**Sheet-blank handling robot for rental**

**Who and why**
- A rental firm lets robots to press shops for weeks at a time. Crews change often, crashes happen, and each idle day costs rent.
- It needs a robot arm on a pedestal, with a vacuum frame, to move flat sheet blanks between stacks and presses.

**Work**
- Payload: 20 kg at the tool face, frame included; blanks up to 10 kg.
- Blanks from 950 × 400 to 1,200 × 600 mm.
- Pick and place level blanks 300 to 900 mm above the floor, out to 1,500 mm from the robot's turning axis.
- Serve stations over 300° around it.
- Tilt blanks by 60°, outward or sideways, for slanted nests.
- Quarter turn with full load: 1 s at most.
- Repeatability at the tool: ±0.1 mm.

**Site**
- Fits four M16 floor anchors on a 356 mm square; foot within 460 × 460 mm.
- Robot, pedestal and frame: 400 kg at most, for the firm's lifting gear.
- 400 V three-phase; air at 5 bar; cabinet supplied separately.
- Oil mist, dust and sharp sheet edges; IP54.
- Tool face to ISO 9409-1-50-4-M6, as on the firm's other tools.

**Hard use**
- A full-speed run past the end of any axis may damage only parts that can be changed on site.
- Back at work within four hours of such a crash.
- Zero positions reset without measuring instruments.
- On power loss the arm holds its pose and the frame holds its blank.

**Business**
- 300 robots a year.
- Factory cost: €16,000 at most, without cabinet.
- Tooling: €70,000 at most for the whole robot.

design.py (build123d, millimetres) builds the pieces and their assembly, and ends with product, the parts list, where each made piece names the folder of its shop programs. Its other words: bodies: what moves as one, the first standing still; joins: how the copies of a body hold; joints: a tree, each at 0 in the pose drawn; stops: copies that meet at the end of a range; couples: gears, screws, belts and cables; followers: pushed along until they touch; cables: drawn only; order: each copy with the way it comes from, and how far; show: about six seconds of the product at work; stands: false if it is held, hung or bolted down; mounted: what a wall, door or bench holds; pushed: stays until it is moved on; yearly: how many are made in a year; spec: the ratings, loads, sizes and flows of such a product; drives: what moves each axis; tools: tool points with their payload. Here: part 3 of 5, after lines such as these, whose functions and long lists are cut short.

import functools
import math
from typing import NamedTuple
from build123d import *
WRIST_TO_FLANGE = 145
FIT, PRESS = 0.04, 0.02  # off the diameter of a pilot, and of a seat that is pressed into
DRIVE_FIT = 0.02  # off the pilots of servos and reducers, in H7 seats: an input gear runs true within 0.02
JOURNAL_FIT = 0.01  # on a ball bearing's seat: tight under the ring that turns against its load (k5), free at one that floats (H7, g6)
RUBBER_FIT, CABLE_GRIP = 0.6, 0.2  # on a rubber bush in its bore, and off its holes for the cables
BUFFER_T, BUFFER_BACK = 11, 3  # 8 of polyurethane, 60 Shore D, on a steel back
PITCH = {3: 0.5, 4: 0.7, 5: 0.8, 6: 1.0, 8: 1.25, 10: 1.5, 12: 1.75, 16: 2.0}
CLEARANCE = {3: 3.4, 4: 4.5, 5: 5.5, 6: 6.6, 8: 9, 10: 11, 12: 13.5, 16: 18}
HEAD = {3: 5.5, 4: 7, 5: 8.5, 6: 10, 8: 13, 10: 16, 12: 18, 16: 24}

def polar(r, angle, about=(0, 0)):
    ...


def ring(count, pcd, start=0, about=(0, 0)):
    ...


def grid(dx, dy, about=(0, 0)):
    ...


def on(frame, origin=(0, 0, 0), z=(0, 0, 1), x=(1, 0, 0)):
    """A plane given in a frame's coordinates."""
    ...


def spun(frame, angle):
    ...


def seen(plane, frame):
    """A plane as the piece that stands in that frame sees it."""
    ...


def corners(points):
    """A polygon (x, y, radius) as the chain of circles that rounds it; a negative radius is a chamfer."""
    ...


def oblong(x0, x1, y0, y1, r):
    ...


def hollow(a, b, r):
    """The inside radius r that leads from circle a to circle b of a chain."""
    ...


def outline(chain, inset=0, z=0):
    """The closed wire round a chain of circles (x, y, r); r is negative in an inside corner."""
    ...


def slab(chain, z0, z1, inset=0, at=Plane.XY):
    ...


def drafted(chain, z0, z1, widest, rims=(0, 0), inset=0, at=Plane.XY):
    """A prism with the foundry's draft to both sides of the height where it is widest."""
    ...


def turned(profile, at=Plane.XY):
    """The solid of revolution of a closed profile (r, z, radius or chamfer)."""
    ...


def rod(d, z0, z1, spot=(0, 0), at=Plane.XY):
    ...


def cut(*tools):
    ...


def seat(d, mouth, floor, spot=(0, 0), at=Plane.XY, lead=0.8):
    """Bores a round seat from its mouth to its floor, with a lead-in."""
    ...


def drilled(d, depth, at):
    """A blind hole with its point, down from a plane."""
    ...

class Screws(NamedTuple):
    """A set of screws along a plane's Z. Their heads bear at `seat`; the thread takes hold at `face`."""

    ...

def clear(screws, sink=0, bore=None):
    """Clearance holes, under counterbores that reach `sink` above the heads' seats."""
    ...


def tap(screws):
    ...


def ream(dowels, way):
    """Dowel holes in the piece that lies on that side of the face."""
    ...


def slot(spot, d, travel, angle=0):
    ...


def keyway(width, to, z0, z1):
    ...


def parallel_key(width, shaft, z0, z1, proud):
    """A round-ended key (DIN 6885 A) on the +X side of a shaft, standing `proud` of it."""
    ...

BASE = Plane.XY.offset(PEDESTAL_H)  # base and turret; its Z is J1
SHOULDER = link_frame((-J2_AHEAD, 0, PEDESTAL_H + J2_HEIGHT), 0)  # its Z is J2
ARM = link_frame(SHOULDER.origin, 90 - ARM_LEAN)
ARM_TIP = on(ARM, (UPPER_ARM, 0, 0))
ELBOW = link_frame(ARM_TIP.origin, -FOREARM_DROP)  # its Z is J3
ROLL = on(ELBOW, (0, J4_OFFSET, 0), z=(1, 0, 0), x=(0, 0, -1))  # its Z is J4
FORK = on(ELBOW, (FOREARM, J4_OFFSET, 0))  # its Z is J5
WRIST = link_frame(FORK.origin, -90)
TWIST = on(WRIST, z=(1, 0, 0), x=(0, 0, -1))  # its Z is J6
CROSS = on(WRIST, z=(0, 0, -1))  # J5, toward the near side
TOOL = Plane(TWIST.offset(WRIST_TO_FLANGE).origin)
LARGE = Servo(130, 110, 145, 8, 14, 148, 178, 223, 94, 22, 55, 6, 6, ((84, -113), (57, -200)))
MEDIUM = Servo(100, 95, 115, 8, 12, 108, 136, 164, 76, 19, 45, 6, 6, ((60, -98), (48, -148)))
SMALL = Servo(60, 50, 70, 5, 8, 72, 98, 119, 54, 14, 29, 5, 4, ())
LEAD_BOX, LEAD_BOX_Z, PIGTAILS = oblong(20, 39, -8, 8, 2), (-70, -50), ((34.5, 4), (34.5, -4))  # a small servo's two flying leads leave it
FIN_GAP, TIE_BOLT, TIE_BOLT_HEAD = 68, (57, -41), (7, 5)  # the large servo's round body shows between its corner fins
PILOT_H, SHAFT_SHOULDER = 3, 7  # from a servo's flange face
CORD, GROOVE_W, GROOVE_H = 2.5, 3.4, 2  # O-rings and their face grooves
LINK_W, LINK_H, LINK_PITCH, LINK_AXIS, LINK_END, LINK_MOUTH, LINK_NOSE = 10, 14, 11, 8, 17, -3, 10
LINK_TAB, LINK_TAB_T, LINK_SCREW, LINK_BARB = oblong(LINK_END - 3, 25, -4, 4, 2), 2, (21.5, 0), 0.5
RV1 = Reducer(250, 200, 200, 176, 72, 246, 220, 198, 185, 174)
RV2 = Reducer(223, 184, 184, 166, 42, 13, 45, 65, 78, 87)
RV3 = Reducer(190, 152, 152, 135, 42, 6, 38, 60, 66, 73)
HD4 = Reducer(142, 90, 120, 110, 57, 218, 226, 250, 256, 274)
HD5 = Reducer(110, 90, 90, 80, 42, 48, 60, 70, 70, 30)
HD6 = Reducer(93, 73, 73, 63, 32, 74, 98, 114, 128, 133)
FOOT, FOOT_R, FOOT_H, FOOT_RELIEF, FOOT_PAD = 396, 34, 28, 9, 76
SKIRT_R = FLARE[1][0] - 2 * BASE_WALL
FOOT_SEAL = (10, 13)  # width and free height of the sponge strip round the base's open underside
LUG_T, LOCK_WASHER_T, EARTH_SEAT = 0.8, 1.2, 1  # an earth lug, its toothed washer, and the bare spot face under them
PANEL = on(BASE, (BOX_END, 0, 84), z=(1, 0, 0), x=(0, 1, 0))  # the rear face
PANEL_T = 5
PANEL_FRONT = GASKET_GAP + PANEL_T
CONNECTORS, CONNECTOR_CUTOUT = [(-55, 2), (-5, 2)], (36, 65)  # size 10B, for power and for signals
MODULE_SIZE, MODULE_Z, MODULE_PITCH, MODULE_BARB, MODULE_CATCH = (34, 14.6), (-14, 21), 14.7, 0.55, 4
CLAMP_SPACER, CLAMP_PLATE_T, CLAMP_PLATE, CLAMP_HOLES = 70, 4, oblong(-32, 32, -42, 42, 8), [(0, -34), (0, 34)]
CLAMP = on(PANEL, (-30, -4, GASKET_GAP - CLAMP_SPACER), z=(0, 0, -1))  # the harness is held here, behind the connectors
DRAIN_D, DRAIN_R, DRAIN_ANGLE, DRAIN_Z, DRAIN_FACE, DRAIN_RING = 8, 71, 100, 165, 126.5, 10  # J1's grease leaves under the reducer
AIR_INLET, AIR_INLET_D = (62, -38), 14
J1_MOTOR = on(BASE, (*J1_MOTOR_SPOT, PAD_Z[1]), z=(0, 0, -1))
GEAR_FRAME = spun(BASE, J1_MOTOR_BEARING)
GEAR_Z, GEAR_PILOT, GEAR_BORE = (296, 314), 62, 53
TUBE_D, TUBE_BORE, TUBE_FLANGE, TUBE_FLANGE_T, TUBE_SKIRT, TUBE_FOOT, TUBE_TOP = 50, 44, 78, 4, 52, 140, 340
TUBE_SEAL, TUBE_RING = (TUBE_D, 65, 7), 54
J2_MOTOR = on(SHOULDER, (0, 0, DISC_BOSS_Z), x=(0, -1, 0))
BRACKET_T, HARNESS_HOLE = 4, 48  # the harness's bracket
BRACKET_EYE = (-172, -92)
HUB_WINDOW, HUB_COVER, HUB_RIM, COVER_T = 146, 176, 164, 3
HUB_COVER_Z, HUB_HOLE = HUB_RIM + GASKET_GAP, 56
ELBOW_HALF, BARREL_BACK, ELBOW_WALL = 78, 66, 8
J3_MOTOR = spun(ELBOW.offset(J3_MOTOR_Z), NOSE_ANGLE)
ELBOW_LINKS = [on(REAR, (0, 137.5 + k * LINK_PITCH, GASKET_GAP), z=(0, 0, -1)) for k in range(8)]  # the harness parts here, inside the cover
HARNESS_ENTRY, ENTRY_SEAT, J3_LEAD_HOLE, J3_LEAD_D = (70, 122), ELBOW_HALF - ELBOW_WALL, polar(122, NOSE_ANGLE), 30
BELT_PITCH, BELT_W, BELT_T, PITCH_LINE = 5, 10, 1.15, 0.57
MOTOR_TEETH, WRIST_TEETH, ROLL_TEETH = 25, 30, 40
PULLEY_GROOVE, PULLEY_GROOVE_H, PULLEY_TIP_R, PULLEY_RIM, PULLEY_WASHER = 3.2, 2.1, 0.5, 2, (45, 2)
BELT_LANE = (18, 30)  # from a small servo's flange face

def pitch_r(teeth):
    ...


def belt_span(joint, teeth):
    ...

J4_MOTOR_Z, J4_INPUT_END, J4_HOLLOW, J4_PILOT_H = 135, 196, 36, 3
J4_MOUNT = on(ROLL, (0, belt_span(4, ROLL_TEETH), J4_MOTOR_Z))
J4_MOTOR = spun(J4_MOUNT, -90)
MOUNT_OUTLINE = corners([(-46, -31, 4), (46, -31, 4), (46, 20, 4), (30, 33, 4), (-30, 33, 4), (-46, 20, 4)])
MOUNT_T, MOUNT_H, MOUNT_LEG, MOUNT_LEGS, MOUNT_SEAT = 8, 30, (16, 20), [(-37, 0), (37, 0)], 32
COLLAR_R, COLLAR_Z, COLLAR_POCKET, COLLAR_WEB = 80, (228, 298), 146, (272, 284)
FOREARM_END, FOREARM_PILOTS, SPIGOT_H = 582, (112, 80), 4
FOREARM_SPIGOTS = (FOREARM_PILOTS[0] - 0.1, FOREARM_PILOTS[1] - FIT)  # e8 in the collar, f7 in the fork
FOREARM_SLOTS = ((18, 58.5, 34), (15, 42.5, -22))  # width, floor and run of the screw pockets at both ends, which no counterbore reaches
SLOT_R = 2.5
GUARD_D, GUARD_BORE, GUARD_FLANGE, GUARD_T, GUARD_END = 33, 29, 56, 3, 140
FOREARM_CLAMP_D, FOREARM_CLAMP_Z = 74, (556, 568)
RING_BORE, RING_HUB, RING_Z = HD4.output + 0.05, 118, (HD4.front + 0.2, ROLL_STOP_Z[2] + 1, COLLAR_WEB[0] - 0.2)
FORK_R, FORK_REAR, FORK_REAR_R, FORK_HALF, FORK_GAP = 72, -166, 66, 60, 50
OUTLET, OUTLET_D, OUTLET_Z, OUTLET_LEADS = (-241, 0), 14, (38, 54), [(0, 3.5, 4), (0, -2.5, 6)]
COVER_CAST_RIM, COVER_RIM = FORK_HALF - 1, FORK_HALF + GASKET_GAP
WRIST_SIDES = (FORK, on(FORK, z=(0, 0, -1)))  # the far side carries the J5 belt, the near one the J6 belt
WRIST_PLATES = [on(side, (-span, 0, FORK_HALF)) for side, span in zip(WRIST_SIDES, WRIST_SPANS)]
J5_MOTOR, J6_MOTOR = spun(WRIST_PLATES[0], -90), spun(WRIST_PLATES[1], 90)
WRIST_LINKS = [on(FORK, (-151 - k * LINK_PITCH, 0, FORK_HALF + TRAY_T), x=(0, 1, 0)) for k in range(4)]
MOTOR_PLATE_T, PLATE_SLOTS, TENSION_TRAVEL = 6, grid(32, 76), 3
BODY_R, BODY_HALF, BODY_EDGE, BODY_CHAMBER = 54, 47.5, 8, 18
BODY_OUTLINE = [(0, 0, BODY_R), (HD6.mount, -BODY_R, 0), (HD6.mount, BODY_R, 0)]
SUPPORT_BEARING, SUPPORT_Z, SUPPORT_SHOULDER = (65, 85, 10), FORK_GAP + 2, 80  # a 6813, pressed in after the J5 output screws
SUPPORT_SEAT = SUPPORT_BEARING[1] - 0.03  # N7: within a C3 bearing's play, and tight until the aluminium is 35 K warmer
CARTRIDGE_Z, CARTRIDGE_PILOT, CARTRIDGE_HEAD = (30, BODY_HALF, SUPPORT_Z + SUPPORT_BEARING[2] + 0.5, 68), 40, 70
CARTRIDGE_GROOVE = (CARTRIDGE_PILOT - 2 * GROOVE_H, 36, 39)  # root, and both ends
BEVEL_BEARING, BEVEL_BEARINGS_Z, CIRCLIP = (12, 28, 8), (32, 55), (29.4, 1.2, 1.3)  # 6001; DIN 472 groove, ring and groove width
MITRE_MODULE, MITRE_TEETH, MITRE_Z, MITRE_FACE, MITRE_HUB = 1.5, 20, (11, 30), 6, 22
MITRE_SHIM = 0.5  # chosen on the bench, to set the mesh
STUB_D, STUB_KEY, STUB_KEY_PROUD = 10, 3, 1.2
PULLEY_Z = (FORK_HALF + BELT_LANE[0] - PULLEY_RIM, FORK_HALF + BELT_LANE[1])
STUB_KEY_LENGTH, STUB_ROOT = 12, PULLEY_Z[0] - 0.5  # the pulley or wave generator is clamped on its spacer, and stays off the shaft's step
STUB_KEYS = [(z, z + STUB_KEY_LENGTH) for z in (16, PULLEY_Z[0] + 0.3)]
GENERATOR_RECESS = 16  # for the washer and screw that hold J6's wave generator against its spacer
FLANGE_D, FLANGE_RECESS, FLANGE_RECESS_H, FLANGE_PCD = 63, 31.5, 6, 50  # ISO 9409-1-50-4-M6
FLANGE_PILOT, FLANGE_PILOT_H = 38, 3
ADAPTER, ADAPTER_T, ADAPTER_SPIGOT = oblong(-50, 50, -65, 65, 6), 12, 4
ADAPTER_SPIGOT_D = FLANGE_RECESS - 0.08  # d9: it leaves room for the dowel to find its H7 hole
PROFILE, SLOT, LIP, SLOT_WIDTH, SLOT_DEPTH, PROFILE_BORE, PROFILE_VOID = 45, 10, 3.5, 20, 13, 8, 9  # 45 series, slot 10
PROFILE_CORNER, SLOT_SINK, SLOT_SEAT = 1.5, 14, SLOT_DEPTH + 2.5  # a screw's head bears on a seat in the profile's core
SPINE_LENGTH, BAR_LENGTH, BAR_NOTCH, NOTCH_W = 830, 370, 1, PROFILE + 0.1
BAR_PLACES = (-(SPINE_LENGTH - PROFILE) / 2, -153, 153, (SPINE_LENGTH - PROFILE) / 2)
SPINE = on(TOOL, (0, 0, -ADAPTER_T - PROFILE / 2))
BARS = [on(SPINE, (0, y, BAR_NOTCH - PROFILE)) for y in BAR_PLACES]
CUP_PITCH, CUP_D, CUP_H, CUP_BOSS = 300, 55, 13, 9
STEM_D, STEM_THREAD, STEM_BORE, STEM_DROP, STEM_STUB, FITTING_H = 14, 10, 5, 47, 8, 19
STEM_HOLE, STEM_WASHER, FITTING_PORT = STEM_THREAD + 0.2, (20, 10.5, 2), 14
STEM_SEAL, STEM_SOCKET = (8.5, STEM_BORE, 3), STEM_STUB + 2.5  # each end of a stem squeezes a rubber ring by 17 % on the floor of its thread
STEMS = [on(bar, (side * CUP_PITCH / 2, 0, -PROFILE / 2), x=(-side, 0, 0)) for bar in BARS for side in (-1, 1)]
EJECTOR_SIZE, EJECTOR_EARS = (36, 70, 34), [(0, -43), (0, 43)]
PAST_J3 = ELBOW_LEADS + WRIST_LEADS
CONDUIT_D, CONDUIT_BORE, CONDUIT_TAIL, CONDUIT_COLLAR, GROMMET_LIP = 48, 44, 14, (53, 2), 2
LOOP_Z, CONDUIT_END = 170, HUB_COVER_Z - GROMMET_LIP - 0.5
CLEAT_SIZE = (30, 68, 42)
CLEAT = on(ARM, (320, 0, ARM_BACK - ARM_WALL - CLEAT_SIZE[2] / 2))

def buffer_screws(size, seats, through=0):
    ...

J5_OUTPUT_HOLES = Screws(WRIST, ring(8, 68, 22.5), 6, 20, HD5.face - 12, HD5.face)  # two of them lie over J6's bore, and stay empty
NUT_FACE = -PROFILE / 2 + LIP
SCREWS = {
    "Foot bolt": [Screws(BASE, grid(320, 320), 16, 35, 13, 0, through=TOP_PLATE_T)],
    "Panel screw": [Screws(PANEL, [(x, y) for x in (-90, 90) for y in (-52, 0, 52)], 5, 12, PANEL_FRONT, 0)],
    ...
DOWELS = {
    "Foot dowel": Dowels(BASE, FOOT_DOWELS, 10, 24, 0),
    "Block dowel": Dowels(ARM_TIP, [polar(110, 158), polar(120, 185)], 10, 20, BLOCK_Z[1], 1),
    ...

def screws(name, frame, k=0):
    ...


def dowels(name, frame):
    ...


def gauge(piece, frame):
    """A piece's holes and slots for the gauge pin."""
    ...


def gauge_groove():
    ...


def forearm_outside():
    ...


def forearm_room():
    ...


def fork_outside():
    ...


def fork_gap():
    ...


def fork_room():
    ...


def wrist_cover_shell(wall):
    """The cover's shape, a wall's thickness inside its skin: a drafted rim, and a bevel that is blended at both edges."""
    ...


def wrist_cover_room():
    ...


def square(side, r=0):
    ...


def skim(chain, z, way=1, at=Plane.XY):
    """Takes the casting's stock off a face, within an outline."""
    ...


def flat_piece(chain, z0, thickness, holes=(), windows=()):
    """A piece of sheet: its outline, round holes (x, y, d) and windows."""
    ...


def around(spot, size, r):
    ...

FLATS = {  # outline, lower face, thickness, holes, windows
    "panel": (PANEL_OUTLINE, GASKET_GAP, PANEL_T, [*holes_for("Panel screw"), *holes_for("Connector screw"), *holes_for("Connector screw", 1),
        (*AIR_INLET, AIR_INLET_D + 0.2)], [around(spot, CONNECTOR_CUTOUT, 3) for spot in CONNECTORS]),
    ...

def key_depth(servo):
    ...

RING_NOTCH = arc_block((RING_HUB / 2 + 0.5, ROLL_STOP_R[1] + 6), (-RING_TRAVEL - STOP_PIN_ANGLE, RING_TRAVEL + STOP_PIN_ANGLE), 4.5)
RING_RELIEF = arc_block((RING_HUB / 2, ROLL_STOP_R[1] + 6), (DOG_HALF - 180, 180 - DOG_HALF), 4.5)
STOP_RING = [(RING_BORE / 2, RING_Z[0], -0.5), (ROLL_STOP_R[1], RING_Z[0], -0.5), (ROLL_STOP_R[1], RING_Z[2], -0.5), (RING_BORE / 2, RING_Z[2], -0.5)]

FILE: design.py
def make_stop_ring():
    """It floats, greased, on the reducer's output, between the case and the collar."""
    with BuildPart() as drag:
        add(turned(STOP_RING))
        cut(slab(RING_NOTCH, RING_Z[1] - 1, RING_Z[2]))
        cut(slab(RING_RELIEF, *RING_Z[:2]))
    return drag.part


def mount_legs():
    return [around(spot, MOUNT_LEG, 3) for spot in MOUNT_LEGS]


def mount_slots():
    return [slot(spot, CLEARANCE[6], TENSION_TRAVEL, 90) for spot in MOUNT_LEGS]


def make_motor_mount():
    with BuildPart() as mount:
        add(slab(MOUNT_OUTLINE, 0, MOUNT_T))
        add([slab(leg, MOUNT_T, MOUNT_H) for leg in mount_legs()])
        seat(SMALL.pilot, 0, MOUNT_T, lead=0.5)
        tap(screws("J4 motor screw", J4_MOUNT))
        tap(screws("Lead bracket screw", J4_MOUNT))
        cut(*(slab(window, 0, MOUNT_H) for window in mount_slots()))
    return mount.part


def make_lead_bracket():
    return flat_piece(*FLATS["lead bracket"])


def tip_r(teeth):
    return pitch_r(teeth) - PITCH_LINE


def pulley_profile(teeth, bore, lane, hub, hub_end, pilot=0):
    """Teeth over the lane, a rim on one side of them, and a hub beyond the rim that runs to hub_end, where it may fit over a pilot."""
    (edge, inner), tip = lane, tip_r(teeth)
    rim = inner + math.copysign(PULLEY_RIM, inner - edge)
    end = [(hub / 2, hub_end + J4_PILOT_H, -0.5), (pilot / 2, hub_end + J4_PILOT_H, -0.5), (pilot / 2, hub_end, 0.4)] if pilot else [(hub / 2, hub_end, -0.5)]
    back = [(tip + 3, rim, -0.4), (hub / 2, rim, 0.4), *end, (bore / 2, hub_end, -0.5)] if hub else [(tip + 3, rim, -0.4), (bore / 2, rim, -0.5)]
    return [(bore / 2, edge, -0.5), (tip, edge, -0.3), (tip, inner), (tip + 3, inner, -0.4), *back]


ROLL_LANE = (J4_MOTOR_Z + BELT_LANE[0], J4_MOTOR_Z + BELT_LANE[1])
PULLEYS = {  # teeth, bore, lane, hub, the hub's end, pilot
    "motor": (MOTOR_TEETH, SMALL.shaft, BELT_LANE[::-1], 24, SHAFT_SHOULDER),
    "wrist": (WRIST_TEETH, STUB_D, (PULLEY_Z[1], PULLEY_Z[0] + PULLEY_RIM), 0, 0),
    "roll": (ROLL_TEETH, J4_HOLLOW, ROLL_LANE, 63, J4_INPUT_END, HD4.bore),
}


def tooth_gap(teeth):
    """An HTD 5M groove: its round root, the radius that leads from it to the land on its +Y side, and the angle at which that land begins."""
    root = (tip_r(teeth) - PULLEY_GROOVE_H + PULLEY_GROOVE / 2, 0, PULLEY_GROOVE / 2)
    lip = hollow(root, (0, 0, -tip_r(teeth)), PULLEY_TIP_R)
    return root, lip, math.degrees(math.atan2(lip[1], lip[0]))


def pulley(kind):
    teeth, _, lane, *_ = PULLEYS[kind]
    root, lip, land = tooth_gap(teeth)
    flank = [(*polar(tip_r(teeth) + 2, land), 0), (*polar(tip_r(teeth), land), 0), lip]
    groove = [*flank, root, *((x, -y, r) for x, y, r in flank[::-1])]
    with BuildPart() as wheel:
        add(turned(pulley_profile(*PULLEYS[kind])))
        with PolarLocations(0, teeth):
            cut(slab(groove, *sorted(lane)))
    return wheel.part


def make_motor_pulley():
    with BuildPart() as wheel:
        add(pulley("motor"))
        cut(keyway(SMALL.key, key_depth(SMALL), SHAFT_SHOULDER, BELT_LANE[1]))
    return wheel.part


def make_wrist_pulley():
    with BuildPart() as wheel:
        add(pulley("wrist"))
        cut(keyway(STUB_KEY, STUB_D / 2 + STUB_KEY_PROUD + 0.2, *PULLEY_Z))
    return wheel.part


def make_roll_pulley():
    with BuildPart() as wheel:
        add(pulley("roll"))
        clear(screws("J4 pulley screw", ROLL))
    return wheel.part


def make_pulley_washer():
    return flat_piece(*FLATS["pulley washer"])


# ---------------------------------------------------------------- made pieces: forearm and wrist
COLLAR = [
    (GUARD_D / 2 + 0.1, HD4.face, -0.5), (HD4.output / 2, HD4.face, 0.4), (HD4.output / 2, COLLAR_WEB[0], -0.5), (COLLAR_POCKET / 2, COLLAR_WEB[0], 2),
    (COLLAR_POCKET / 2, COLLAR_Z[0], -0.8), (COLLAR_R, COLLAR_Z[0], -0.8), (COLLAR_R, COLLAR_Z[1], -0.5), (FOREARM_PILOTS[0] / 2, COLLAR_Z[1], -0.8),
    (FOREARM_PILOTS[0] / 2, COLLAR_WEB[1], 0.8), (GUARD_D / 2 + 0.1, COLLAR_WEB[1], -0.5),
]
GUARD_TUBE = [
    (GUARD_BORE / 2, GUARD_END, 1.2), (GUARD_D / 2, GUARD_END, -0.5), (GUARD_D / 2, COLLAR_WEB[1], 0.4), (GUARD_FLANGE / 2, COLLAR_WEB[1], -0.4),
    (GUARD_FLANGE / 2, COLLAR_WEB[1] + GUARD_T, -0.4), (GUARD_BORE / 2, COLLAR_WEB[1] + GUARD_T, 3),
]
# Two holes under the collar, for the user's hose clip
CLIP_HOLES = [Screws(on(spun(ROLL, angle), z=(1, 0, 0), x=(0, 1, 0)), [(0, COLLAR_WEB[1])], 6, 8, COLLAR_R + 1, COLLAR_R) for angle in (-110, -70)]


def make_collar():
    with BuildPart() as collar:
        add(turned(COLLAR))
        clear(screws("Collar screw", ROLL))
        tap(screws("Guard screw", ROLL))
        tap(screws("Forearm screw", ROLL))
        ream(dowels("Forearm dowel", ROLL), -1)
        ream(dowels("Collar pin", ROLL), 1)
        cut(gauge_groove())
        for hole in CLIP_HOLES:
            tap(hole.within(ROLL))
    return collar.part


def make_guard_tube():
    with BuildPart() as tube:
        add(turned(GUARD_TUBE))
        clear(screws("Guard screw", ROLL))
    return tube.part


def screw_pockets():
    """For each end of the forearm: the outline (across, along J4) and floor radius of the pockets that its screws sit in."""
    seats = (SCREWS["Forearm screw"][0].seat, SCREWS["Fork screw"][0].seat)
    return [(oblong(-w / 2, w / 2, *sorted((z, z + run)), SLOT_R), floor) for (w, floor, run), z in zip(FOREARM_SLOTS, seats)]


def make_forearm():
    with BuildPart() as forearm:
        add(forearm_outside())
        cut(forearm_room())
        for z, way, d in ((COLLAR_Z[1], -1, FOREARM_SPIGOTS[0]), (FOREARM_END, 1, FOREARM_SPIGOTS[1])):
            r, tip = d / 2, z + way * SPIGOT_H
            cut(turned([(0, tip), (r - 0.8, tip), (r, tip - way * 0.8), (r, z), (90, z), (90, z + way * 15), (0, z + way * 15)]))
        seat(FOREARM_CLAMP_D, FOREARM_END + SPIGOT_H, FOREARM_CLAMP_Z[0])
        for chain, floor in screw_pockets():
            with PolarLocations(0, 6, 30):
                cut(slab(chain, floor, 90, at=Plane.YZ))
        clear(screws("Forearm screw", ROLL))
        clear(screws("Fork screw", ROLL))
        ream(dowels("Forearm dowel", ROLL), 1)
        ream(dowels("Fork dowel", ROLL), -1)
    return forearm.part


def make_fork():
    roll = seen(ROLL, FORK)
    with BuildPart() as fork:
        add(fork_outside())
        cut(fork_gap(), fork_room())
        for k, side in enumerate(WRIST_SIDES):
            skim(square(600), FORK_HALF, at=seen(side, FORK))
            tap(screws("Wrist cover screw", FORK, k))
            tap(screws("Motor plate screw", FORK, k))
        seat(HD5.pilot, FORK_HALF, FORK_GAP - 1, lead=0.5)
        cut(rod(SUPPORT_SHOULDER, -FORK_HALF, 0))
        seat(SUPPORT_SEAT, -FORK_HALF, -SUPPORT_Z, lead=0.5)
        tap(screws("J5 case screw", FORK))
        tap(screws("Tray screw", FORK))
        gauge("Fork", FORK)
        cut(rod(OUTLET_D, 0, FORK_HALF, OUTLET))
        skim(square(200), FOREARM_END, -1, roll)
        seat(FOREARM_PILOTS[1], FOREARM_END, FOREARM_END + SPIGOT_H + 0.5, at=roll)
        tap(screws("Fork screw", FORK))
        ream(dowels("Fork dowel", FORK), 1)
    return fork.part


def make_wrist_cover():
    with BuildPart() as cover:
        add(wrist_cover_shell(0))
        cut(wrist_cover_room())
        skim(square(600), COVER_RIM, -1)
        clear(screws("Wrist cover screw", FORK), 10)
    return cover.part


def make_wrist_gasket():
    return flat_piece(*FLATS["wrist gasket"])


def make_motor_plate():
    with BuildPart() as plate:
        add(flat_piece(*FLATS["motor plate"]))
        tap(screws("Wrist motor screw", WRIST_PLATES[0]))
    return plate.part


def make_plug_tray():
    with BuildPart() as tray:
        add(flat_piece(*FLATS["plug tray"]))
        for held in SCREWS["Link screw"][len(ELBOW_LINKS) :]:
            tap(held.within(FORK))
    return tray.part


WRIST_PORT_DEPTH = BODY_R - CARTRIDGE_PILOT / 2 + 2


def make_wrist_body():
    twist = seen(TWIST, WRIST)
    with BuildPart() as body:
        add(slab(BODY_OUTLINE, -BODY_HALF, BODY_HALF))
        fillet([e for e in body.edges() if abs(e.center().Z) > 1 and e.center().X < HD6.mount - 1], BODY_EDGE)
        seat(HD5.output, BODY_HALF, HD5.face)
        seat(CARTRIDGE_PILOT, -BODY_HALF, BODY_CHAMBER)
        seat(HD6.pilot, HD6.mount, CARTRIDGE_Z[1], at=twist)
        seat(CARTRIDGE_PILOT, CARTRIDGE_Z[1], 0, at=twist)
        clear(screws("J5 output screw", WRIST), 2 * BODY_HALF)
        gauge("Wrist body", WRIST)
        tap(screws("J6 case screw", WRIST))
        for k in (0, 1):
            tap(screws("Cartridge screw", WRIST, k))
            port = screws("Wrist grease plug", WRIST, k)
            cut(*(drilled(port.tap_drill, WRIST_PORT_DEPTH, p) for p in port.planes(port.face)))
            tap(port)
    return body.part


CIRCLIP_Z = BEVEL_BEARINGS_Z[1] + BEVEL_BEARING[2]
# Both journal and bore are slip fits: the support bearing floats, and the shaft slides in by hand with its bearings on it
CARTRIDGE_JOURNAL, CARTRIDGE_BORE = SUPPORT_BEARING[0] - JOURNAL_FIT, BEVEL_BEARING[1] + JOURNAL_FIT
CARTRIDGE = [
    (12.5, CARTRIDGE_Z[0], -0.4), ((CARTRIDGE_PILOT - FIT) / 2, CARTRIDGE_Z[0], -0.8),
    ((CARTRIDGE_PILOT - FIT) / 2, CARTRIDGE_Z[1], 0.4), (CARTRIDGE_JOURNAL / 2, CARTRIDGE_Z[1], -0.8),
    (CARTRIDGE_JOURNAL / 2, CARTRIDGE_Z[2], 0.4), (CARTRIDGE_HEAD / 2, CARTRIDGE_Z[2], -0.4),
    (CARTRIDGE_HEAD / 2, CARTRIDGE_Z[3], -0.5), (CARTRIDGE_BORE / 2, CARTRIDGE_Z[3], -0.5),
    (CARTRIDGE_BORE / 2, BEVEL_BEARINGS_Z[0]), (12.5, BEVEL_BEARINGS_Z[0], -0.3),
]
SPACER_Z = (BEVEL_BEARINGS_Z[0] + BEVEL_BEARING[2], BEVEL_BEARINGS_Z[1])
BEARING_SPACER = [(12, SPACER_Z[0], -0.3), (13.9, SPACER_Z[0], -0.3), (13.9, SPACER_Z[1], -0.3), (12, SPACER_Z[1], -0.3)]
JOURNAL, STUB = (BEVEL_BEARING[0] + JOURNAL_FIT) / 2, (STUB_D - FIT / 2) / 2
BEVEL_SHAFT = [
    (0, MITRE_Z[0] + 0.5), (STUB, MITRE_Z[0] + 0.5, -0.5), (STUB, MITRE_Z[1] + MITRE_SHIM), (JOURNAL, MITRE_Z[1] + MITRE_SHIM, -0.4),
    (JOURNAL, BEVEL_BEARINGS_Z[0] + BEVEL_BEARING[2]), (8, BEVEL_BEARINGS_Z[0] + BEVEL_BEARING[2], -0.3),
    (8, BEVEL_BEARINGS_Z[1], -0.3), (JOURNAL, BEVEL_BEARINGS_Z[1]), (JOURNAL, STUB_ROOT, -0.4),
    (STUB, STUB_ROOT), (STUB, PULLEY_Z[1] - 0.5, -0.5), (0, PULLEY_Z[1] - 0.5),
]
PULLEY_SPACER_BORE, PULLEY_SPACER_NOSE, PULLEY_SPACER_D = BEVEL_BEARING[0] + 0.06, 16.8, 22  # the nose bears on the bearing's inner ring only
PULLEY_SPACER = [
    (PULLEY_SPACER_BORE / 2, CIRCLIP_Z, -0.3), (PULLEY_SPACER_NOSE / 2, CIRCLIP_Z, -0.2), (PULLEY_SPACER_NOSE / 2, CIRCLIP_Z + 3, 0.4),
    (PULLEY_SPACER_D / 2, CIRCLIP_Z + 3, -0.3), (PULLEY_SPACER_D / 2, PULLEY_Z[0], -0.3), (PULLEY_SPACER_BORE / 2, PULLEY_Z[0], -0.3),
]

TOOL_FLANGE = [
    (10, HD6.face - FLANGE_PILOT_H, -0.5), ((FLANGE_PILOT - FIT) / 2, HD6.face - FLANGE_PILOT_H, -0.5),
    ((FLANGE_PILOT - FIT) / 2, HD6.face, 0.4), (FLANGE_D / 2, HD6.face, -0.5), (FLANGE_D / 2, WRIST_TO_FLANGE, -0.5),
    (FLANGE_RECESS / 2, WRIST_TO_FLANGE, -0.5), (FLANGE_RECESS / 2, WRIST_TO_FLANGE - FLANGE_RECESS_H, 0.4), (10, WRIST_TO_FLANGE - FLANGE_RECESS_H, -0.5),
]


def make_cartridge():
    with BuildPart() as cartridge:
        add(turned(CARTRIDGE))
        cut(rod(CIRCLIP[0], CIRCLIP_Z, CIRCLIP_Z + CIRCLIP[2]))
        cut(rod(CARTRIDGE_HEAD, *CARTRIDGE_GROOVE[1:]) - rod(*CARTRIDGE_GROOVE))
        clear(screws("Cartridge screw", CROSS), 3)
    return cartridge.part


def make_bearing_spacer():
    with BuildPart() as spacer:
        add(turned(BEARING_SPACER))
    return spacer.part


def make_pulley_spacer():
    with BuildPart() as spacer:
        add(turned(PULLEY_SPACER))
    return spacer.part


def make_bevel_shaft():
    with BuildPart() as shaft:
        add(turned(BEVEL_SHAFT))
        cut(*(parallel_key(STUB_KEY, STUB_D, *span, STUB_KEY_PROUD) for span in STUB_KEYS))
        tap(screws("Mitre screw", CROSS))
        tap(screws("Wrist pulley screw", CROSS, 1))
    return shaft.part


def make_tool_flange():
    with BuildPart() as flange:
        add(turned(TOOL_FLANGE))
        clear(screws("Flange screw", TWIST), 6)
        tap(screws("Adapter screw", TWIST))
        ream(dowels("Flange dowel", TWIST), 1)
    return flange.part


# ---------------------------------------------------------------- made pieces: gripper
def make_adapter_plate():
    r = ADAPTER_SPIGOT_D / 2
    with BuildPart() as plate:
        add(slab(ADAPTER, -ADAPTER_T, 0))
        add(turned([(0, 0), (r, 0), (r, ADAPTER_SPIGOT, -0.5), (0, ADAPTER_SPIGOT)]))
        clear(screws("Adapter screw", TOOL), 8)
        tap(screws("Spine screw", TOOL))
        ream(dowels("Flange dowel", TOOL), -1)
        cut(*(rod(DOWELS["Spine dowel"].hole(1), -ADAPTER_T, 0, spot) for spot in DOWELS["Spine dowel"].spots))
        gauge("Adapter plate", TOOL)
    return plate.part


def profile_chains():
    """The slotted profile's outline, and its hollows."""
    h, rim = PROFILE / 2, []
    half_slot = [(h, SLOT / 2, 0.5), (h - LIP, SLOT / 2, 0.5), (h - LIP, SLOT_WIDTH / 2, 0.5),
        (h - SLOT_DEPTH + 2.5, SLOT_WIDTH / 2, 0.5), (h - SLOT_DEPTH, SLOT_WIDTH / 2 - 2.5, 0.5)]
    for k in range(4):
        side = [*((x, -y, r) for x, y, r in half_slot), *half_slot[::-1], (h, h, PROFILE_CORNER)]
        rim += [(*polar(math.hypot(x, y), math.degrees(math.atan2(y, x)) + 90 * k), r) for x, y, r in side]
    return corners(rim), [[(0, 0, PROFILE_BORE / 2)], *(around(spot, (PROFILE_VOID, PROFILE_VOID), 1) for spot in grid(32, 32))]


def profile_length(length, along):
    rim, hollows = profile_chains()
    return Solid.extrude(along.offset(-length / 2) * Face(outline(rim), [outline(chain) for chain in hollows]), along.z_dir * length)


def make_spine():
    with BuildPart() as spine:
        add(profile_length(SPINE_LENGTH, Plane.ZX))
        clear(screws("Spine screw", SPINE), SLOT_SEAT, SLOT_SINK)
        ream(dowels("Spine dowel", SPINE), -1)
    return spine.part


BAR_SCREW = SCREWS["Bar screw"][0]._replace(spots=[(0, BAR_PLACES[0])])


def make_cross_bar():
    with BuildPart() as bar:
        add(profile_length(BAR_LENGTH, Plane.YZ))
        with Locations((0, 0, PROFILE / 2)):
            Box(NOTCH_W, PROFILE + 2, 2 * BAR_NOTCH, mode=Mode.SUBTRACT)
        clear(BAR_SCREW.within(BARS[0]), SLOT_SEAT, SLOT_SINK)
        with GridLocations(CUP_PITCH, 0, 2, 1):
            Hole(STEM_HOLE / 2)
    return bar.part


STEM_TOP, STEM_END = PROFILE + STEM_WASHER[2] + STEM_STUB, -STEM_DROP - STEM_STUB
STEM = [
    (STEM_BORE / 2, STEM_END), (STEM_THREAD / 2, STEM_END, -0.7), (STEM_THREAD / 2, -STEM_DROP), (STEM_D / 2, -STEM_DROP, -0.4),
    (STEM_D / 2, -STEM_WASHER[2], -0.3), (STEM_THREAD / 2, -STEM_WASHER[2]), (STEM_THREAD / 2, STEM_TOP, -0.7), (STEM_BORE / 2, STEM_TOP),
]
STEM_RELIEF = (8.4, 2)


def make_stem():
    with BuildPart() as stem:
        add(turned(STEM))
        cut(rod(STEM_D, -STEM_DROP - STEM_RELIEF[1], -STEM_DROP) - rod(STEM_RELIEF[0], STEM_END, 0))
    return stem.part


# ---------------------------------------------------------------- bought pieces
def threaded(*sets):
    """The tapped holes of a bought unit."""
    cut(*(rod(s.d, 0, -(s.through or s.tap_depth), at=p) for s in sets for p in s.planes(s.face)))


def threads(*sets):
    return [{"male": False, "d": s.d, "pitch": PITCH[s.d], "from": list(p.origin), "to": list(p.offset(-s.tap_depth).origin)} for s in sets for p in s.planes(s.face)]


def tube(outer, inner, z0, z1, lead=0.3):
    return turned([(inner / 2, z0, -lead), (outer / 2, z0, -lead), (outer / 2, z1, -lead), (inner / 2, z1, -lead)])


def o_ring_groove(bore, face, way, spot=(0, 0)):
    cut(Pos(*spot) * tube(bore + 2 * GROOVE_W - 0.9, bore - 0.9, *sorted((face - way, face + way * GROOVE_H)), 0))


def hexagon(across_flats, z0, z1, at=Plane.XY):
    return slab([(x, y, 0) for x, y in ring(6, across_flats / math.cos(math.pi / 6))], z0, z1, at=at)


@functools.cache
def make_screw(kind, d, length):
    height = {"ISO4762": d, "ISO7380": 0.55 * d, "ISO4026": 0}[kind]
    head = {"ISO4762": [(HEAD[d] / 2, 0), (HEAD[d] / 2, d, -0.1 * d)],
        "ISO7380": [(0.95 * d, 0), (0.95 * d, 0.1 * d), (0.7 * d, 0.45 * d, d / 2), (0.4 * d, height)], "ISO4026": []}[kind]
    with BuildPart() as screw:
        add(turned([(0, -length), (d / 2, -length, -min(0.6, 0.12 * d)), (d / 2, 0), *head, (0, height)]))
        cut(hexagon(0.8 * d if kind == "ISO4762" else 0.55 * d, height - 0.4 * d, height))
    return screw.part


def make_dowel(d, length):
    return turned([(0, 0), (d / 2, 0, -0.1 * d), (d / 2, length, -0.1 * d), (0, length)])


def make_o_ring(bore):
    return Solid.make_torus((bore + CORD) / 2, CORD / 2)


def make_bearing_ring(size, outer):
    bore, outside, width = size
    split = bore + 0.32 * (outside - bore)
    return tube(outside, split + 0.4, 0, width) if outer else tube(split, bore, 0, width)


def make_servo(servo):
    """Housing with stator, brake and encoder; the sockets stand on +X."""
    half, notch = servo.flange / 2, HEAD[servo.screw] / 2 + 1.5
    flutes = [(x * 1.25, y * 1.25, notch + 4) for x, y in ring(4, servo.pcd, 45)]
    with BuildPart() as housing:
        add(slab(square(servo.flange, 0.12 * servo.flange), -servo.ear, 0))
        add(slab(square(servo.flange - 2, 0.2 * servo.flange), -servo.body, -servo.ear))
        cut(*(slab([(*spot, notch), flute], -servo.body, -servo.ear) for spot, flute in zip(ring(4, servo.pcd, 45), flutes)))
        if servo is LARGE:
            with PolarLocations(0, 4):
                cut(slab(oblong(40, half + 5, -FIN_GAP / 2, FIN_GAP / 2, 0), -servo.body, -servo.ear) - rod(servo.flange - 3, -servo.body, 0))
                add(turned([(0, 0), (TIE_BOLT_HEAD[0] / 2, 0), (TIE_BOLT_HEAD[0] / 2, -TIE_BOLT_HEAD[1], -0.5), (0, -TIE_BOLT_HEAD[1])], Plane((*TIE_BOLT, -servo.body))))
                cut(hexagon(4, -TIE_BOLT_HEAD[1], -2, Plane((*TIE_BOLT, -servo.body))))
        add(turned([(0, -servo.body), (half - 1.5, -servo.body), (half - 1.5, -servo.brake, 3),
            (servo.encoder / 2, -servo.brake), (servo.encoder / 2, -servo.length, 3), (0, -servo.length)]))
        add(turned([(0, 0), ((servo.pilot - DRIVE_FIT) / 2, 0), ((servo.pilot - DRIVE_FIT) / 2, PILOT_H, -0.5), (0, PILOT_H)]))
        for r, z in servo.sockets:
            add([rod(SOCKET_D[servo], 20, r, (0, z), Plane.YZ), slab(around((0, z), (PLUG_D[servo],) * 2, 3), 20, r - SOCKET_H - 1.5, at=Plane.YZ)])
        cut(*(rod(CLEARANCE[servo.screw], -servo.ear, 0, spot) for spot in ring(4, servo.pcd, 45)))
        cut(rod(servo.shaft + 8.2, -servo.length + 12, PILOT_H), rod(servo.flange / 2 + 1, -servo.body + 10, -servo.ear - 6))
        if servo is SMALL:
            add(slab(LEAD_BOX, *LEAD_BOX_Z))
        else:
            o_ring_groove(O_RINGS[servo], PILOT_H, -1)
    return housing.part


def end_thread(servo):
    return Screws(Plane.XY, [(0, 0)], servo.end_screw, 3 * servo.end_screw, servo.shaft_length + 1, servo.shaft_length)


def make_rotor(servo):
    r, tail = (servo.shaft - FIT / 2) / 2, -servo.length + 12.2
    with BuildPart() as rotor:
        add(turned([(0, tail), (r + 4, tail), (r + 4, SHAFT_SHOULDER), (r, SHAFT_SHOULDER), (r, servo.shaft_length, -0.6), (0, servo.shaft_length)]))
        add(rod(servo.flange / 2, -servo.body + 11, -servo.ear - 7))
        add(parallel_key(servo.key - FIT / 2, servo.shaft, SHAFT_SHOULDER + 3, servo.shaft_length - 2, servo.key / 2 - 0.5))
        threaded(end_thread(servo))
    return rotor.part


SOCKET_D, SOCKET_H = {LARGE: 26, MEDIUM: 17}, 5
PLUG_D, PLUG_RISE, PLUG_RUN = {LARGE: 34, MEDIUM: 22}, {LARGE: 51, MEDIUM: 28}, 76
O_RINGS = {LARGE: 90, MEDIUM: 80, RV1: 205, RV2: 187, RV3: 156}
CARRIER_RINGS = {RV1: 104, RV2: 70, RV3: 60}


def make_plug(servo):
    """A keyed plug whose coupling ring screws onto the socket at z = 0; the large one's cable leaves toward +X."""
    rise, r = PLUG_RISE[servo], PLUG_D[servo] / 2
    with BuildPart() as plug:
        if servo is LARGE:
            add(turned([(0, 0), (r, 0, -1), (r, 17), (r - 1.5, 18.5), (r, 20), (r, 27, -1), (r - 2, 27), (r - 2, rise - r + 1), (0, rise - r + 1)]))
            add(Solid.revolve(Face(Wire.make_circle(r - 2.5, Plane.XY.offset(rise - r))), 90, Axis((r, 0, rise - r), (0, 1, 0))))
            add(turned([(0, r - 1), (r - 1, r - 1, -1), (r - 1, 44, -1), (10, 44), (10, PLUG_RUN, -1), (0, PLUG_RUN)], Plane((0, 0, rise), z_dir=(1, 0, 0))))
        else:
            add(turned([(0, 0), (r, 0, -0.5), (r, rise, -2), (0, rise)]))
        cut(rod(SOCKET_D[servo], 0, SOCKET_H))
    return plug.part


def sockets(servo, motor, turns=(0, 0)):
    return [spun(on(motor, (r - SOCKET_H, 0, z), z=(1, 0, 0), x=(0, 1, 0)), turn) for (r, z), turn in zip(servo.sockets, turns)]


def coupling(servo, male, start, end):
    return {"male": male, "d": SOCKET_D[servo], "pitch": 1, "from": start, "to": end}


def reducer_case(size, holding):
    """The ring that is screwed to the housing, with its pilot, flange and nose."""
    bore = size.output / 2 + 0.1
    with BuildPart() as case:
        nose = [(size.nose / 2, size.flange), (size.nose / 2, size.front, -0.5)] if size.front != size.flange else []
        pilot = (size.pilot - DRIVE_FIT) / 2
        inside = [(bore, size.front), (bore, size.back)] if pilot > bore + 2 else [(bore, size.front),
            (bore, size.mount + 6), (size.bore / 2, size.mount + 6), (size.bore / 2, size.back)]
        add(turned([(pilot, size.back, -0.8), (pilot, size.mount), (size.outside / 2, size.mount, -0.5), (size.outside / 2, size.flange, -0.5), *nose, *inside]))
        clear(holding)
        if size in O_RINGS:
            o_ring_groove(O_RINGS[size], size.mount, math.copysign(1, size.flange - size.mount))
    return case.part


def reducer_output(size, back, sets):
    """The carrier or output ring, from its back to its face."""
    with BuildPart() as output:
        add(tube(size.output - DRIVE_FIT, size.bore, *sorted((back, size.face)), 0.5))
        threaded(*sets)
        if size in CARRIER_RINGS:
            o_ring_groove(CARRIER_RINGS[size], size.face, math.copysign(1, back - size.face))
    return output.part


def make_j1_carrier():
    with BuildPart() as carrier:
        add(reducer_output(RV1, RV1.back, [screws("J1 carrier screw", BASE)]))
        add(tube(RV1.bore + 2, TUBE_D + 0.1, RV1.face, RV1.face + 36, 0.5))
        threaded(screws("Tube screw", BASE))
        o_ring_groove(TUBE_RING, RV1.face, 1)
        o_ring_groove(DRAIN_RING, RV1.face, 1, polar(DRAIN_R, DRAIN_ANGLE))
        cut(rod(DRAIN_D, RV1.face, RV1.back, polar(DRAIN_R, DRAIN_ANGLE)))
    return carrier.part


def make_j1_sleeve():
    r, pilot, top = RV1.bore / 2 - 0.1, (GEAR_PILOT - FIT) / 2, GEAR_Z[0]
    with BuildPart() as sleeve:
        add(turned([(GEAR_BORE / 2, RV1.face + 36.2), (r, RV1.face + 36.2), (r, top - 18), (48, top - 18, -1),
            (48, top, -1), (pilot, top), (pilot, top + 4, -0.5), (GEAR_BORE / 2, top + 4)]))
        threaded(screws("Gear screw", GEAR_FRAME))
    return sleeve.part


def make_input_gear(servo, size, motor_z, held):
    """The input gear that comes with a cycloidal reducer, bored and keyed for its servo."""
    with BuildPart() as gear:
        add(tube(size.bore - 0.2, CLEARANCE[held.d], SHAFT_SHOULDER, held.seat - motor_z, 0.5))
        cut(rod(servo.shaft, 0, servo.shaft_length + 0.5), keyway(servo.key, key_depth(servo), 0, servo.shaft_length + 0.5))
    return gear.part


def make_j4_input():
    r, pilot = HD4.bore / 2 - 0.1, (HD4.bore - FIT) / 2
    with BuildPart() as shaft:
        add(turned([(J4_HOLLOW / 2, J4_INPUT_END, -0.3), (pilot, J4_INPUT_END, -0.5), (pilot, HD4.back - 2), (r, HD4.back - 2),
            (r, HD4.face - 2), (J4_HOLLOW / 2, HD4.face - 2)]))
        threaded(screws("J4 pulley screw", ROLL))
    return shaft.part


def make_j5_output():
    with BuildPart() as output:
        add(reducer_output(HD5, HD5.flange - 4, [J5_OUTPUT_HOLES.within(WRIST)]))
        cut(rod(HD5.bore + 8.2, HD5.mount - 10.1, HD5.mount + 0.1))
    return output.part


def make_j5_input():
    with BuildPart() as shaft:
        add(turned([(0, HD5.face + 2), (HD5.bore / 2 - 0.1, HD5.face + 2), (HD5.bore / 2 - 0.1, HD5.flange - 4), (8, HD5.flange - 4),
            (8, PULLEY_Z[0]), (STUB, PULLEY_Z[0]), (STUB, PULLEY_Z[1] - 0.5, -0.5), (0, PULLEY_Z[1] - 0.5)]))
        add(rod(HD5.bore + 8, HD5.mount - 10, HD5.mount))
        add(parallel_key(STUB_KEY - FIT / 2, STUB_D, *STUB_KEYS[1], STUB_KEY_PROUD))
        threaded(screws("Wrist pulley screw", FORK))
    return shaft.part


def make_j6_output():
    with BuildPart() as output:
        add(reducer_output(HD6, HD6.back + 2, [screws("Flange screw", TWIST)]))
        add(rod(HD6.bore + 2, HD6.mount, HD6.face - 1))
        cut(rod(FLANGE_PILOT, HD6.face - FLANGE_PILOT_H - 0.5, HD6.face))
    return output.part


def make_wave_generator():
    with BuildPart() as generator:
        add(tube(HD6.bore - 0.2, STUB_D, PULLEY_Z[0], HD6.mount - 0.2, 0.5))
        cut(keyway(STUB_KEY, STUB_D / 2 + STUB_KEY_PROUD + 0.2, PULLEY_Z[0], HD6.mount))
        cut(rod(GENERATOR_RECESS, PULLEY_Z[1], HD6.mount))
    return generator.part


def make_mitre_gear():
    """Its cone's apex is the origin; a tooth gap lies on +X."""
    m, r = MITRE_MODULE, MITRE_MODULE * MITRE_TEETH / 2
    cone, half = r * math.sqrt(2), math.pi * m / 4 + 0.06
    inner, tip, root = 1 - MITRE_FACE / cone, m / math.sqrt(2), 1.6 * m / math.sqrt(2)
    back = Plane((r, 0, r), x_dir=(1, 0, -1), z_dir=(1, 0, 1))
    flank = [(-1.25 * m, half - 0.27 * m), (-0.6 * m, half - 0.19 * m), (0, half), (0.55 * m, half + 0.23 * m), (1.2 * m, half + 0.58 * m)]
    gap = [back.from_local_coords((h, way * w, 0)) for way in (1, -1) for h, w in flank[::way]]
    with BuildPart() as gear:
        add(turned([(STUB_D / 2, MITRE_Z[0]), (inner * (r - root) + 0.5, MITRE_Z[0]), (inner * (r + tip), inner * (r - tip)), (r + tip, r - tip),
            (r - root, r + root), (MITRE_HUB / 2, r + root + 2), (MITRE_HUB / 2, MITRE_Z[1], -0.5), (STUB_D / 2, MITRE_Z[1])]))
        with PolarLocations(0, MITRE_TEETH):
            cut(Solid.make_loft([Wire.make_polygon([p * f for p in gap]) for f in (inner - 0.1, 1.05)], ruled=True))
        cut(keyway(STUB_KEY, STUB_D / 2 + STUB_KEY_PROUD + 0.2, 0, MITRE_Z[1]))
    return gear.part


def make_circlip():
    with BuildPart() as clip:
        add(tube(CIRCLIP[0], 23.5, 0, CIRCLIP[1], 0))
        cut(slab(oblong(0, 20, -3, 3, 0), 0, 2))
    return clip.part


def make_belt(joint, teeth):
    """The driven pulley lies at the origin, the motor's on +X."""
    chain = [(0, 0, tip_r(teeth)), (belt_span(joint, teeth), 0, tip_r(MOTOR_TEETH))]
    return Solid.extrude(Face(outline(chain, -BELT_T), [outline(chain)]), (0, 0, BELT_W))


def cable_bush(flank, leads):
    """A rubber bush that grips and seals each lead in a hole of its own."""
    low, high = flank[0][1], flank[-1][1]
    with BuildPart() as bush:
        add(turned([(0, low), *flank, (0, high)]))
        cut(*(rod(d - CABLE_GRIP, low, high, (x, y)) for x, y, d in leads))
    return bush.part


def grommet_flank(hole, wall):
    """The middle of the wall that a grommet sits in is z = 0."""
    r, lip, half = (hole + RUBBER_FIT) / 2, hole / 2 + GROMMET_LIP, wall / 2
    return [(lip, -half - GROMMET_LIP, 1), (lip, -half), (r, -half), (r, half), (lip, half), (lip, half + GROMMET_LIP, 1)]


def make_grommet(hole, wall, leads):
    return cable_bush(grommet_flank(hole, wall), leads)


def make_tailed_grommet(wall, leads, way):
    """It has a tail for a conduit on that side."""
    r, root = (CONDUIT_BORE + RUBBER_FIT) / 2, wall / 2 + GROMMET_LIP
    flank = [*grommet_flank(HARNESS_HOLE, wall), (r, root), (r, root + CONDUIT_TAIL, -1)]
    return cable_bush([(x, way * z, *corner) for x, z, *corner in flank[::way]], leads)


def make_hub_grommet():
    """A conduit's cuff turns in its greased bore."""
    flank, r = grommet_flank(HUB_HOLE, COVER_T), CONDUIT_D / 2 + 0.1
    return turned([(r, flank[0][1], -0.5), *flank, (r, flank[-1][1], -0.5)])


def arch(eye, angle):
    """A point, and the heading there, on the half circle that a loop makes from an eye to its joint's axis."""
    out, up = polar(1, angle)
    (x, y), r = eye, math.hypot(*eye) / 2
    return (x * (1 + out) / 2, y * (1 + out) / 2, LOOP_Z + r * up), (-x * up / 2, -y * up / 2, r * out)


def make_conduit(eye, face):
    """From the collar behind the hub cover, along X, to the grommet on a face."""
    with BuildPart() as conduit:
        with BuildSketch(Plane.XY.offset(LOOP_Z)):
            Circle(CONDUIT_D / 2)
            Circle(CONDUIT_BORE / 2, mode=Mode.SUBTRACT)
        revolve(axis=Axis((math.hypot(*eye) / 2, 0, LOOP_Z), (0, 1, 0)), revolution_arc=180)
        for end, z in zip(conduit.faces().filter_by(GeomType.PLANE).sort_by(Axis.X), (CONDUIT_END, face + GROMMET_LIP)):
            extrude(end, LOOP_Z - z, dir=(0, 0, -1))
        add(tube(CONDUIT_COLLAR[0], CONDUIT_BORE, CONDUIT_END - CONDUIT_COLLAR[1], CONDUIT_END, 0))
    return conduit.part


def make_conduit_tie():
    return tube(CONDUIT_D + 2.4, CONDUIT_D - CABLE_GRIP, 0, 4.8, 0)


def make_cleat():
    long, wide, high = CLEAT_SIZE
    with BuildPart() as cleat:
        add(slab(around((0, 0), (long, wide), 3), -high / 2, high / 2))
        cut(*(rod(d - CABLE_GRIP, -long, long, (x, y), seen(TRUNK["cleat"][1], CLEAT)) for x, y, d in PAST_J3))
        threaded(screws("Cleat screw", CLEAT))
    return cleat.part


def make_clamp(bore, ends, leads):
    """It is pressed into a bore and reaches from z = 0 toward +Z."""
    r, length = (bore + RUBBER_FIT) / 2, ends[1] - ends[0]
    return cable_bush([(r, 0, -1), (r, length, -1)], leads)


def make_lip_seal():
    bore, outside, width = TUBE_SEAL[0], TUBE_SEAL[1] + RUBBER_FIT / 2, TUBE_SEAL[2]
    return turned([(bore / 2 + 3, 0.5), (bore / 2 - 0.4, 2.5), (bore / 2 + 1, width), (outside / 2, width, -0.5),
        (outside / 2, 0), (outside / 2 - 2, 0), (outside / 2 - 2, width - 2), (bore / 2 + 3, width - 2)])


def make_foot_seal():
    """At its free height, and so drawn into both faces; together they squeeze it by 31 %."""
    (wide, high), bore = FOOT_SEAL, 2 * SKIRT_R + 2
    return tube(bore + 2 * wide, bore, (FOOT_RELIEF - high) / 2, (FOOT_RELIEF + high) / 2, 0)


def make_buffer(size):
    """Its screws' heads lie 5.8 under its face, below its stroke."""
    with BuildPart() as buffer:
        add(slab(around((0, 0), size[:2], 3), 0, BUFFER_T))
        clear(buffer_screws(size, [Plane.XY])[0], BUFFER_T)
    return buffer.part


def link_nose(play, key):
    """A plug's nose, or with play the cavity for it; the height of the keyway tells power from signals."""
    half = LINK_W / 2 - 1.4 + play
    nose = slab(oblong(-half, half, 1.4 - play, LINK_H - 1.4 + play, 0.5), LINK_MOUTH, LINK_MOUTH + LINK_NOSE + play, at=Plane.YZ)
    return nose - slab(around((half, key), (2, 2 - 2 * play), 0), LINK_MOUTH, LINK_END, at=Plane.YZ)


def make_link_socket(key):
    with BuildPart() as socket:
        add(slab(oblong(LINK_MOUTH, LINK_END, -LINK_W / 2, LINK_W / 2, 0.5), 0, LINK_H))
        add(slab(LINK_TAB, 0, LINK_TAB_T))
        add(slab(corners([(LINK_MOUTH + 1, LINK_H), (0, LINK_H), (0, LINK_H + 0.2 + LINK_BARB)]), -2, 2, at=Plane.XZ))
        cut(link_nose(0.1, key), rod(CLEARANCE[3], 0, LINK_TAB_T, LINK_SCREW))
    return socket.part


def make_link_plug(key):
    """Its latch hooks behind the ramp on the socket."""
    latch = [(-16, 0), (-13, 0), (-13, 1), (0.1, 1), (0.1, 0.2), (1, 0.2), (2.5, 2), (-16, 2)]
    with BuildPart() as plug:
        add(slab(oblong(-LINK_END, LINK_MOUTH, -LINK_W / 2, LINK_W / 2, 0.5), 0.5, LINK_H))
        add(link_nose(0, key))
        add(slab([(x, LINK_H + z, 0) for x, z in latch], -2, 2, at=Plane.XZ))
    return plug.part


LINK_KEYS = {"Power": 4, "Signal": 10}


def make_line_union():
    with BuildPart() as union:
        add(rod(LINK_W, -LINK_END, LINK_END, (0, LINK_AXIS), Plane.YZ))
        add([slab(LINK_TAB, 0, LINK_TAB_T), slab(oblong(0, LINK_END, -3, 3, 0), 0, LINK_AXIS)])
        cut(rod(6, -LINK_END, LINK_END, (0, LINK_AXIS), Plane.YZ), rod(CLEARANCE[3], 0, LINK_TAB_T, LINK_SCREW))
    return union.part


def make_connector():
    """Bulkhead housing with its frame for three modules, levers and hood, on the panel's outer face."""
    with BuildPart() as connector:
        add(slab(around((0, 0), (44, 93), 4), 0, 7))
        add(slab(around((0, 0), (34, 64), 3), -14, 0))
        add(drafted(around((0, 0), (44, 76), 6), 7, 82, 7, (0, 4)))
        add([slab(around((0, way * 41), (40, 10), 2), 7, 74) for way in (1, -1)])
        cut(slab(around((0, 0), (MODULE_SIZE[0] + 0.2, 3 * MODULE_PITCH + 0.1), 0), *MODULE_Z))
        cut(slab(around((0, 0), (MODULE_SIZE[0] + 2 * MODULE_BARB + 0.2, 3 * MODULE_PITCH + 0.1), 0), MODULE_CATCH - 0.1, MODULE_CATCH + 4))
        threaded(screws("Connector screw", CONNECTOR_PLACES[0]))
    return connector.part


def make_module():
    """A contact module, with a latch arm on each narrow side."""
    x, half = MODULE_SIZE[0] / 2, MODULE_SIZE[1] / 2
    slit = [(x - 2, -1), (x, -1), (x, 0), (x - 1, 0), (x - 1, 16), (x - 2, 16)]
    barb = [(x, MODULE_CATCH), (x + MODULE_BARB, MODULE_CATCH), (x, MODULE_CATCH + 3)]
    with BuildPart() as module:
        add(slab(around((0, 0), MODULE_SIZE, 0), *MODULE_Z))
        with PolarLocations(0, 2):
            cut(slab(corners(slit), -half, half, at=Plane.XZ))
            add(slab(corners(barb), -half, half, at=Plane.XZ))
    return module.part


CONNECTOR_PLACES = [on(PANEL, (*spot, PANEL_FRONT)) for spot in CONNECTORS]


def make_air_union():
    with BuildPart() as union:
        add(rod(AIR_INLET_D, -16, 0))
        add(hexagon(17, 0, 5))
        add(rod(13, 5, 18))
        cut(rod(6, -16, 18))
    return union.part


def make_union_nut():
    return hexagon(17, 0, 4) - rod(AIR_INLET_D, 0, 4)


def make_spacer(d, across_flats, length):
    with BuildPart() as spacer:
        add(hexagon(across_flats, -length, 0))
        add(rod(d, -length - PANEL_T, -length))
        cut(rod(d, -d - 4, 0))
    return spacer.part


def make_earth_lug():
    return slab([(0, 0, 4), (0, 14, 2)], 0, LUG_T) - rod(4.3, 0, 1)


def make_slot_nut(d):
    """Its top bears under the slot's lips at z = 0; it slides along Y."""
    return slab(corners([(-9.5, 0), (-9.5, -5), (-6, -8), (6, -8), (9.5, -5), (9.5, 0)]), -10, 10, at=Plane.XZ) - rod(d, -8, 0)


def make_cup():
    """A cup on its aluminium plate, with ribs inside that grip oily sheet; the boss's face is z = 0."""
    r, rim = CUP_D / 2, -CUP_BOSS - CUP_H
    with BuildPart() as cup:
        add(hexagon(17, -CUP_BOSS, 0))
        add(turned([(0, -CUP_BOSS), (r, -CUP_BOSS, 1.5), (r, rim + 6), (r - 2, rim + 5), (r - 0.5, rim), (r - 3, rim), (r - 9, rim + 3), (0, rim + 3)]))
        with PolarLocations(0, 12):
            add(slab(oblong(8, r - 10, -1, 1, 0), rim + 1, rim + 4))
        cut(rod(STEM_THREAD, -STEM_SOCKET, 0), rod(STEM_BORE, rim, 0))
    return cup.part


def make_fitting():
    """A cap nut with a swivelling side port for 4 mm tube, toward +X."""
    with BuildPart() as fitting:
        add(hexagon(13, 0, FITTING_H))
        cut(rod(STEM_THREAD, 0, STEM_SOCKET), rod(STEM_BORE, 0, FITTING_H - 2), rod(4, 0, 8, (0, FITTING_PORT), Plane.YZ))
    return fitting.part


def make_ejector():
    wide, long, high = EJECTOR_SIZE
    with BuildPart() as ejector:
        add(slab(around((0, 0), (wide, long), 3), 0, high))
        add(slab(around((0, 0), (16, long + 28), 3), 0, 6))
        cut(*(rod(CLEARANCE[5], 0, 6, spot) for spot in EJECTOR_EARS))
    return ejector.part


# ---------------------------------------------------------------- where the copies stand
def copies(planes, piece):
    return [plane.location * piece for plane in planes]


def screwed(name):
    first = SCREWS[name][0]
    return copies([p for s in SCREWS[name] for p in s.planes(s.seat)], make_screw(first.kind, first.d, first.length))


def pinned(name):
    pins = DOWELS[name]
    return copies([p.offset(pins.pressed * pins.sunk - pins.length / 2) for p in pins.planes(-1)], make_dowel(pins.d, pins.length))


def spot(body, frame, point, way):
    """A point on a cable's way, and the cable's heading there."""
    return body, frame.from_local_coords(point), frame.from_local_coords(way).sub(frame.origin).normalized()


def sections(route):
    """The bundle's section at each point of a route, carried along without twist."""
    across, planes, before = Vector(0, 1, 0), {}, Vector(0, 0, 1)
    for name, (body, point, way) in route:
        across, before = across - (before + way) * (across.dot(way) / (1 + before.dot(way))), way
        planes[name] = body, Plane(point, x_dir=across, z_dir=way)
    return planes


def in_groove(at, face, way):
    return at.offset(face + way * (GROOVE_H - CORD / 2))


LARGE_PLUGS = sockets(LARGE, J1_MOTOR, (180, 180)) + sockets(LARGE, J2_MOTOR, (180, 180))
MEDIUM_PLUGS = sockets(MEDIUM, J3_MOTOR)
SMALL_MOTORS = (J4_MOTOR, J5_MOTOR, J6_MOTOR)

LINKS = ELBOW_LINKS + WRIST_LINKS
LINK_PLACES = {"Power": (0, 2, 4, 9, 11), "Signal": (1, 3, 5, 6, 8, 10)}  # in the elbow J4, J5, J6 and the ejector; in the wrist J5 and J6
AIR_LINK = 7
POWER_LINKS, SIGNAL_LINKS = ([LINKS[k] for k in places] for places in LINK_PLACES.values())
HUBS = (ARM, ARM_TIP)
BEVEL_BEARINGS = [axis.offset(z) for axis in (CROSS, TWIST) for z in BEVEL_BEARINGS_Z]
BELT_Z = BELT_LANE[0] + 1
BELTS = [spun(ROLL.offset(J4_MOTOR_Z + BELT_Z), 90), *(spun(side.offset(FORK_HALF + BELT_Z), 180) for side in WRIST_SIDES)]
BAR_NUTS = [on(SPINE, (0, y, NUT_FACE), z=(0, 0, -1)) for y in BAR_PLACES]
FITTINGS = [stem.offset(PROFILE + STEM_WASHER[2]) for stem in STEMS]
STEM_SEALS = [*(fitting.offset(STEM_SOCKET - STEM_SEAL[2]) for fitting in FITTINGS), *(stem.offset(-STEM_DROP - STEM_SOCKET) for stem in STEMS)]
EARTH_SEATS = [spun(screw.planes(screw.face)[0], turn) for screw, turn in zip(SCREWS["Earth screw"], (90, 0, 0))]
EARTH_LUGS = [at.offset(LOCK_WASHER_T) for at in EARTH_SEATS]
MODULES = [[on(at, (0, row * MODULE_PITCH, 0)) for row in (1, 0, -1)] for at in CONNECTOR_PLACES]
CONDUIT_TIES = [on(SHOULDER, (*BRACKET_EYE, RV2.mount + BRACKET_T + 6)), on(ELBOW, (*HARNESS_ENTRY, ELBOW_HALF + 6))]
AIR_UNION = on(PANEL, (*AIR_INLET, PANEL_FRONT))
SLACK = {  # 1 m of harness lies free between the two clamps, in a loop round the base's floor; it also lets the panel come out
    "base clamp": spot("base", CLAMP, (0, 0, CLAMP_PLATE_T / 2), (0, 0, 1)),
    "box": spot("base", BASE, (100, -55, 70), (-1, -0.65, -0.3)),
    "near side": spot("base", BASE, (0, -108, 42), (-1, 0, -0.15)),
    "front": spot("base", BASE, (-108, 0, 30), (0, 1, 0)),
    "far side": spot("base", BASE, (0, 108, 26), (1, 0, 0)),
    "rear": spot("base", BASE, (88, 30, 30), (-0.05, -1, 0.15)),
    "rising": spot("base", BASE, (32, -22, 66), (-1, 0.3, 0.9)),
}
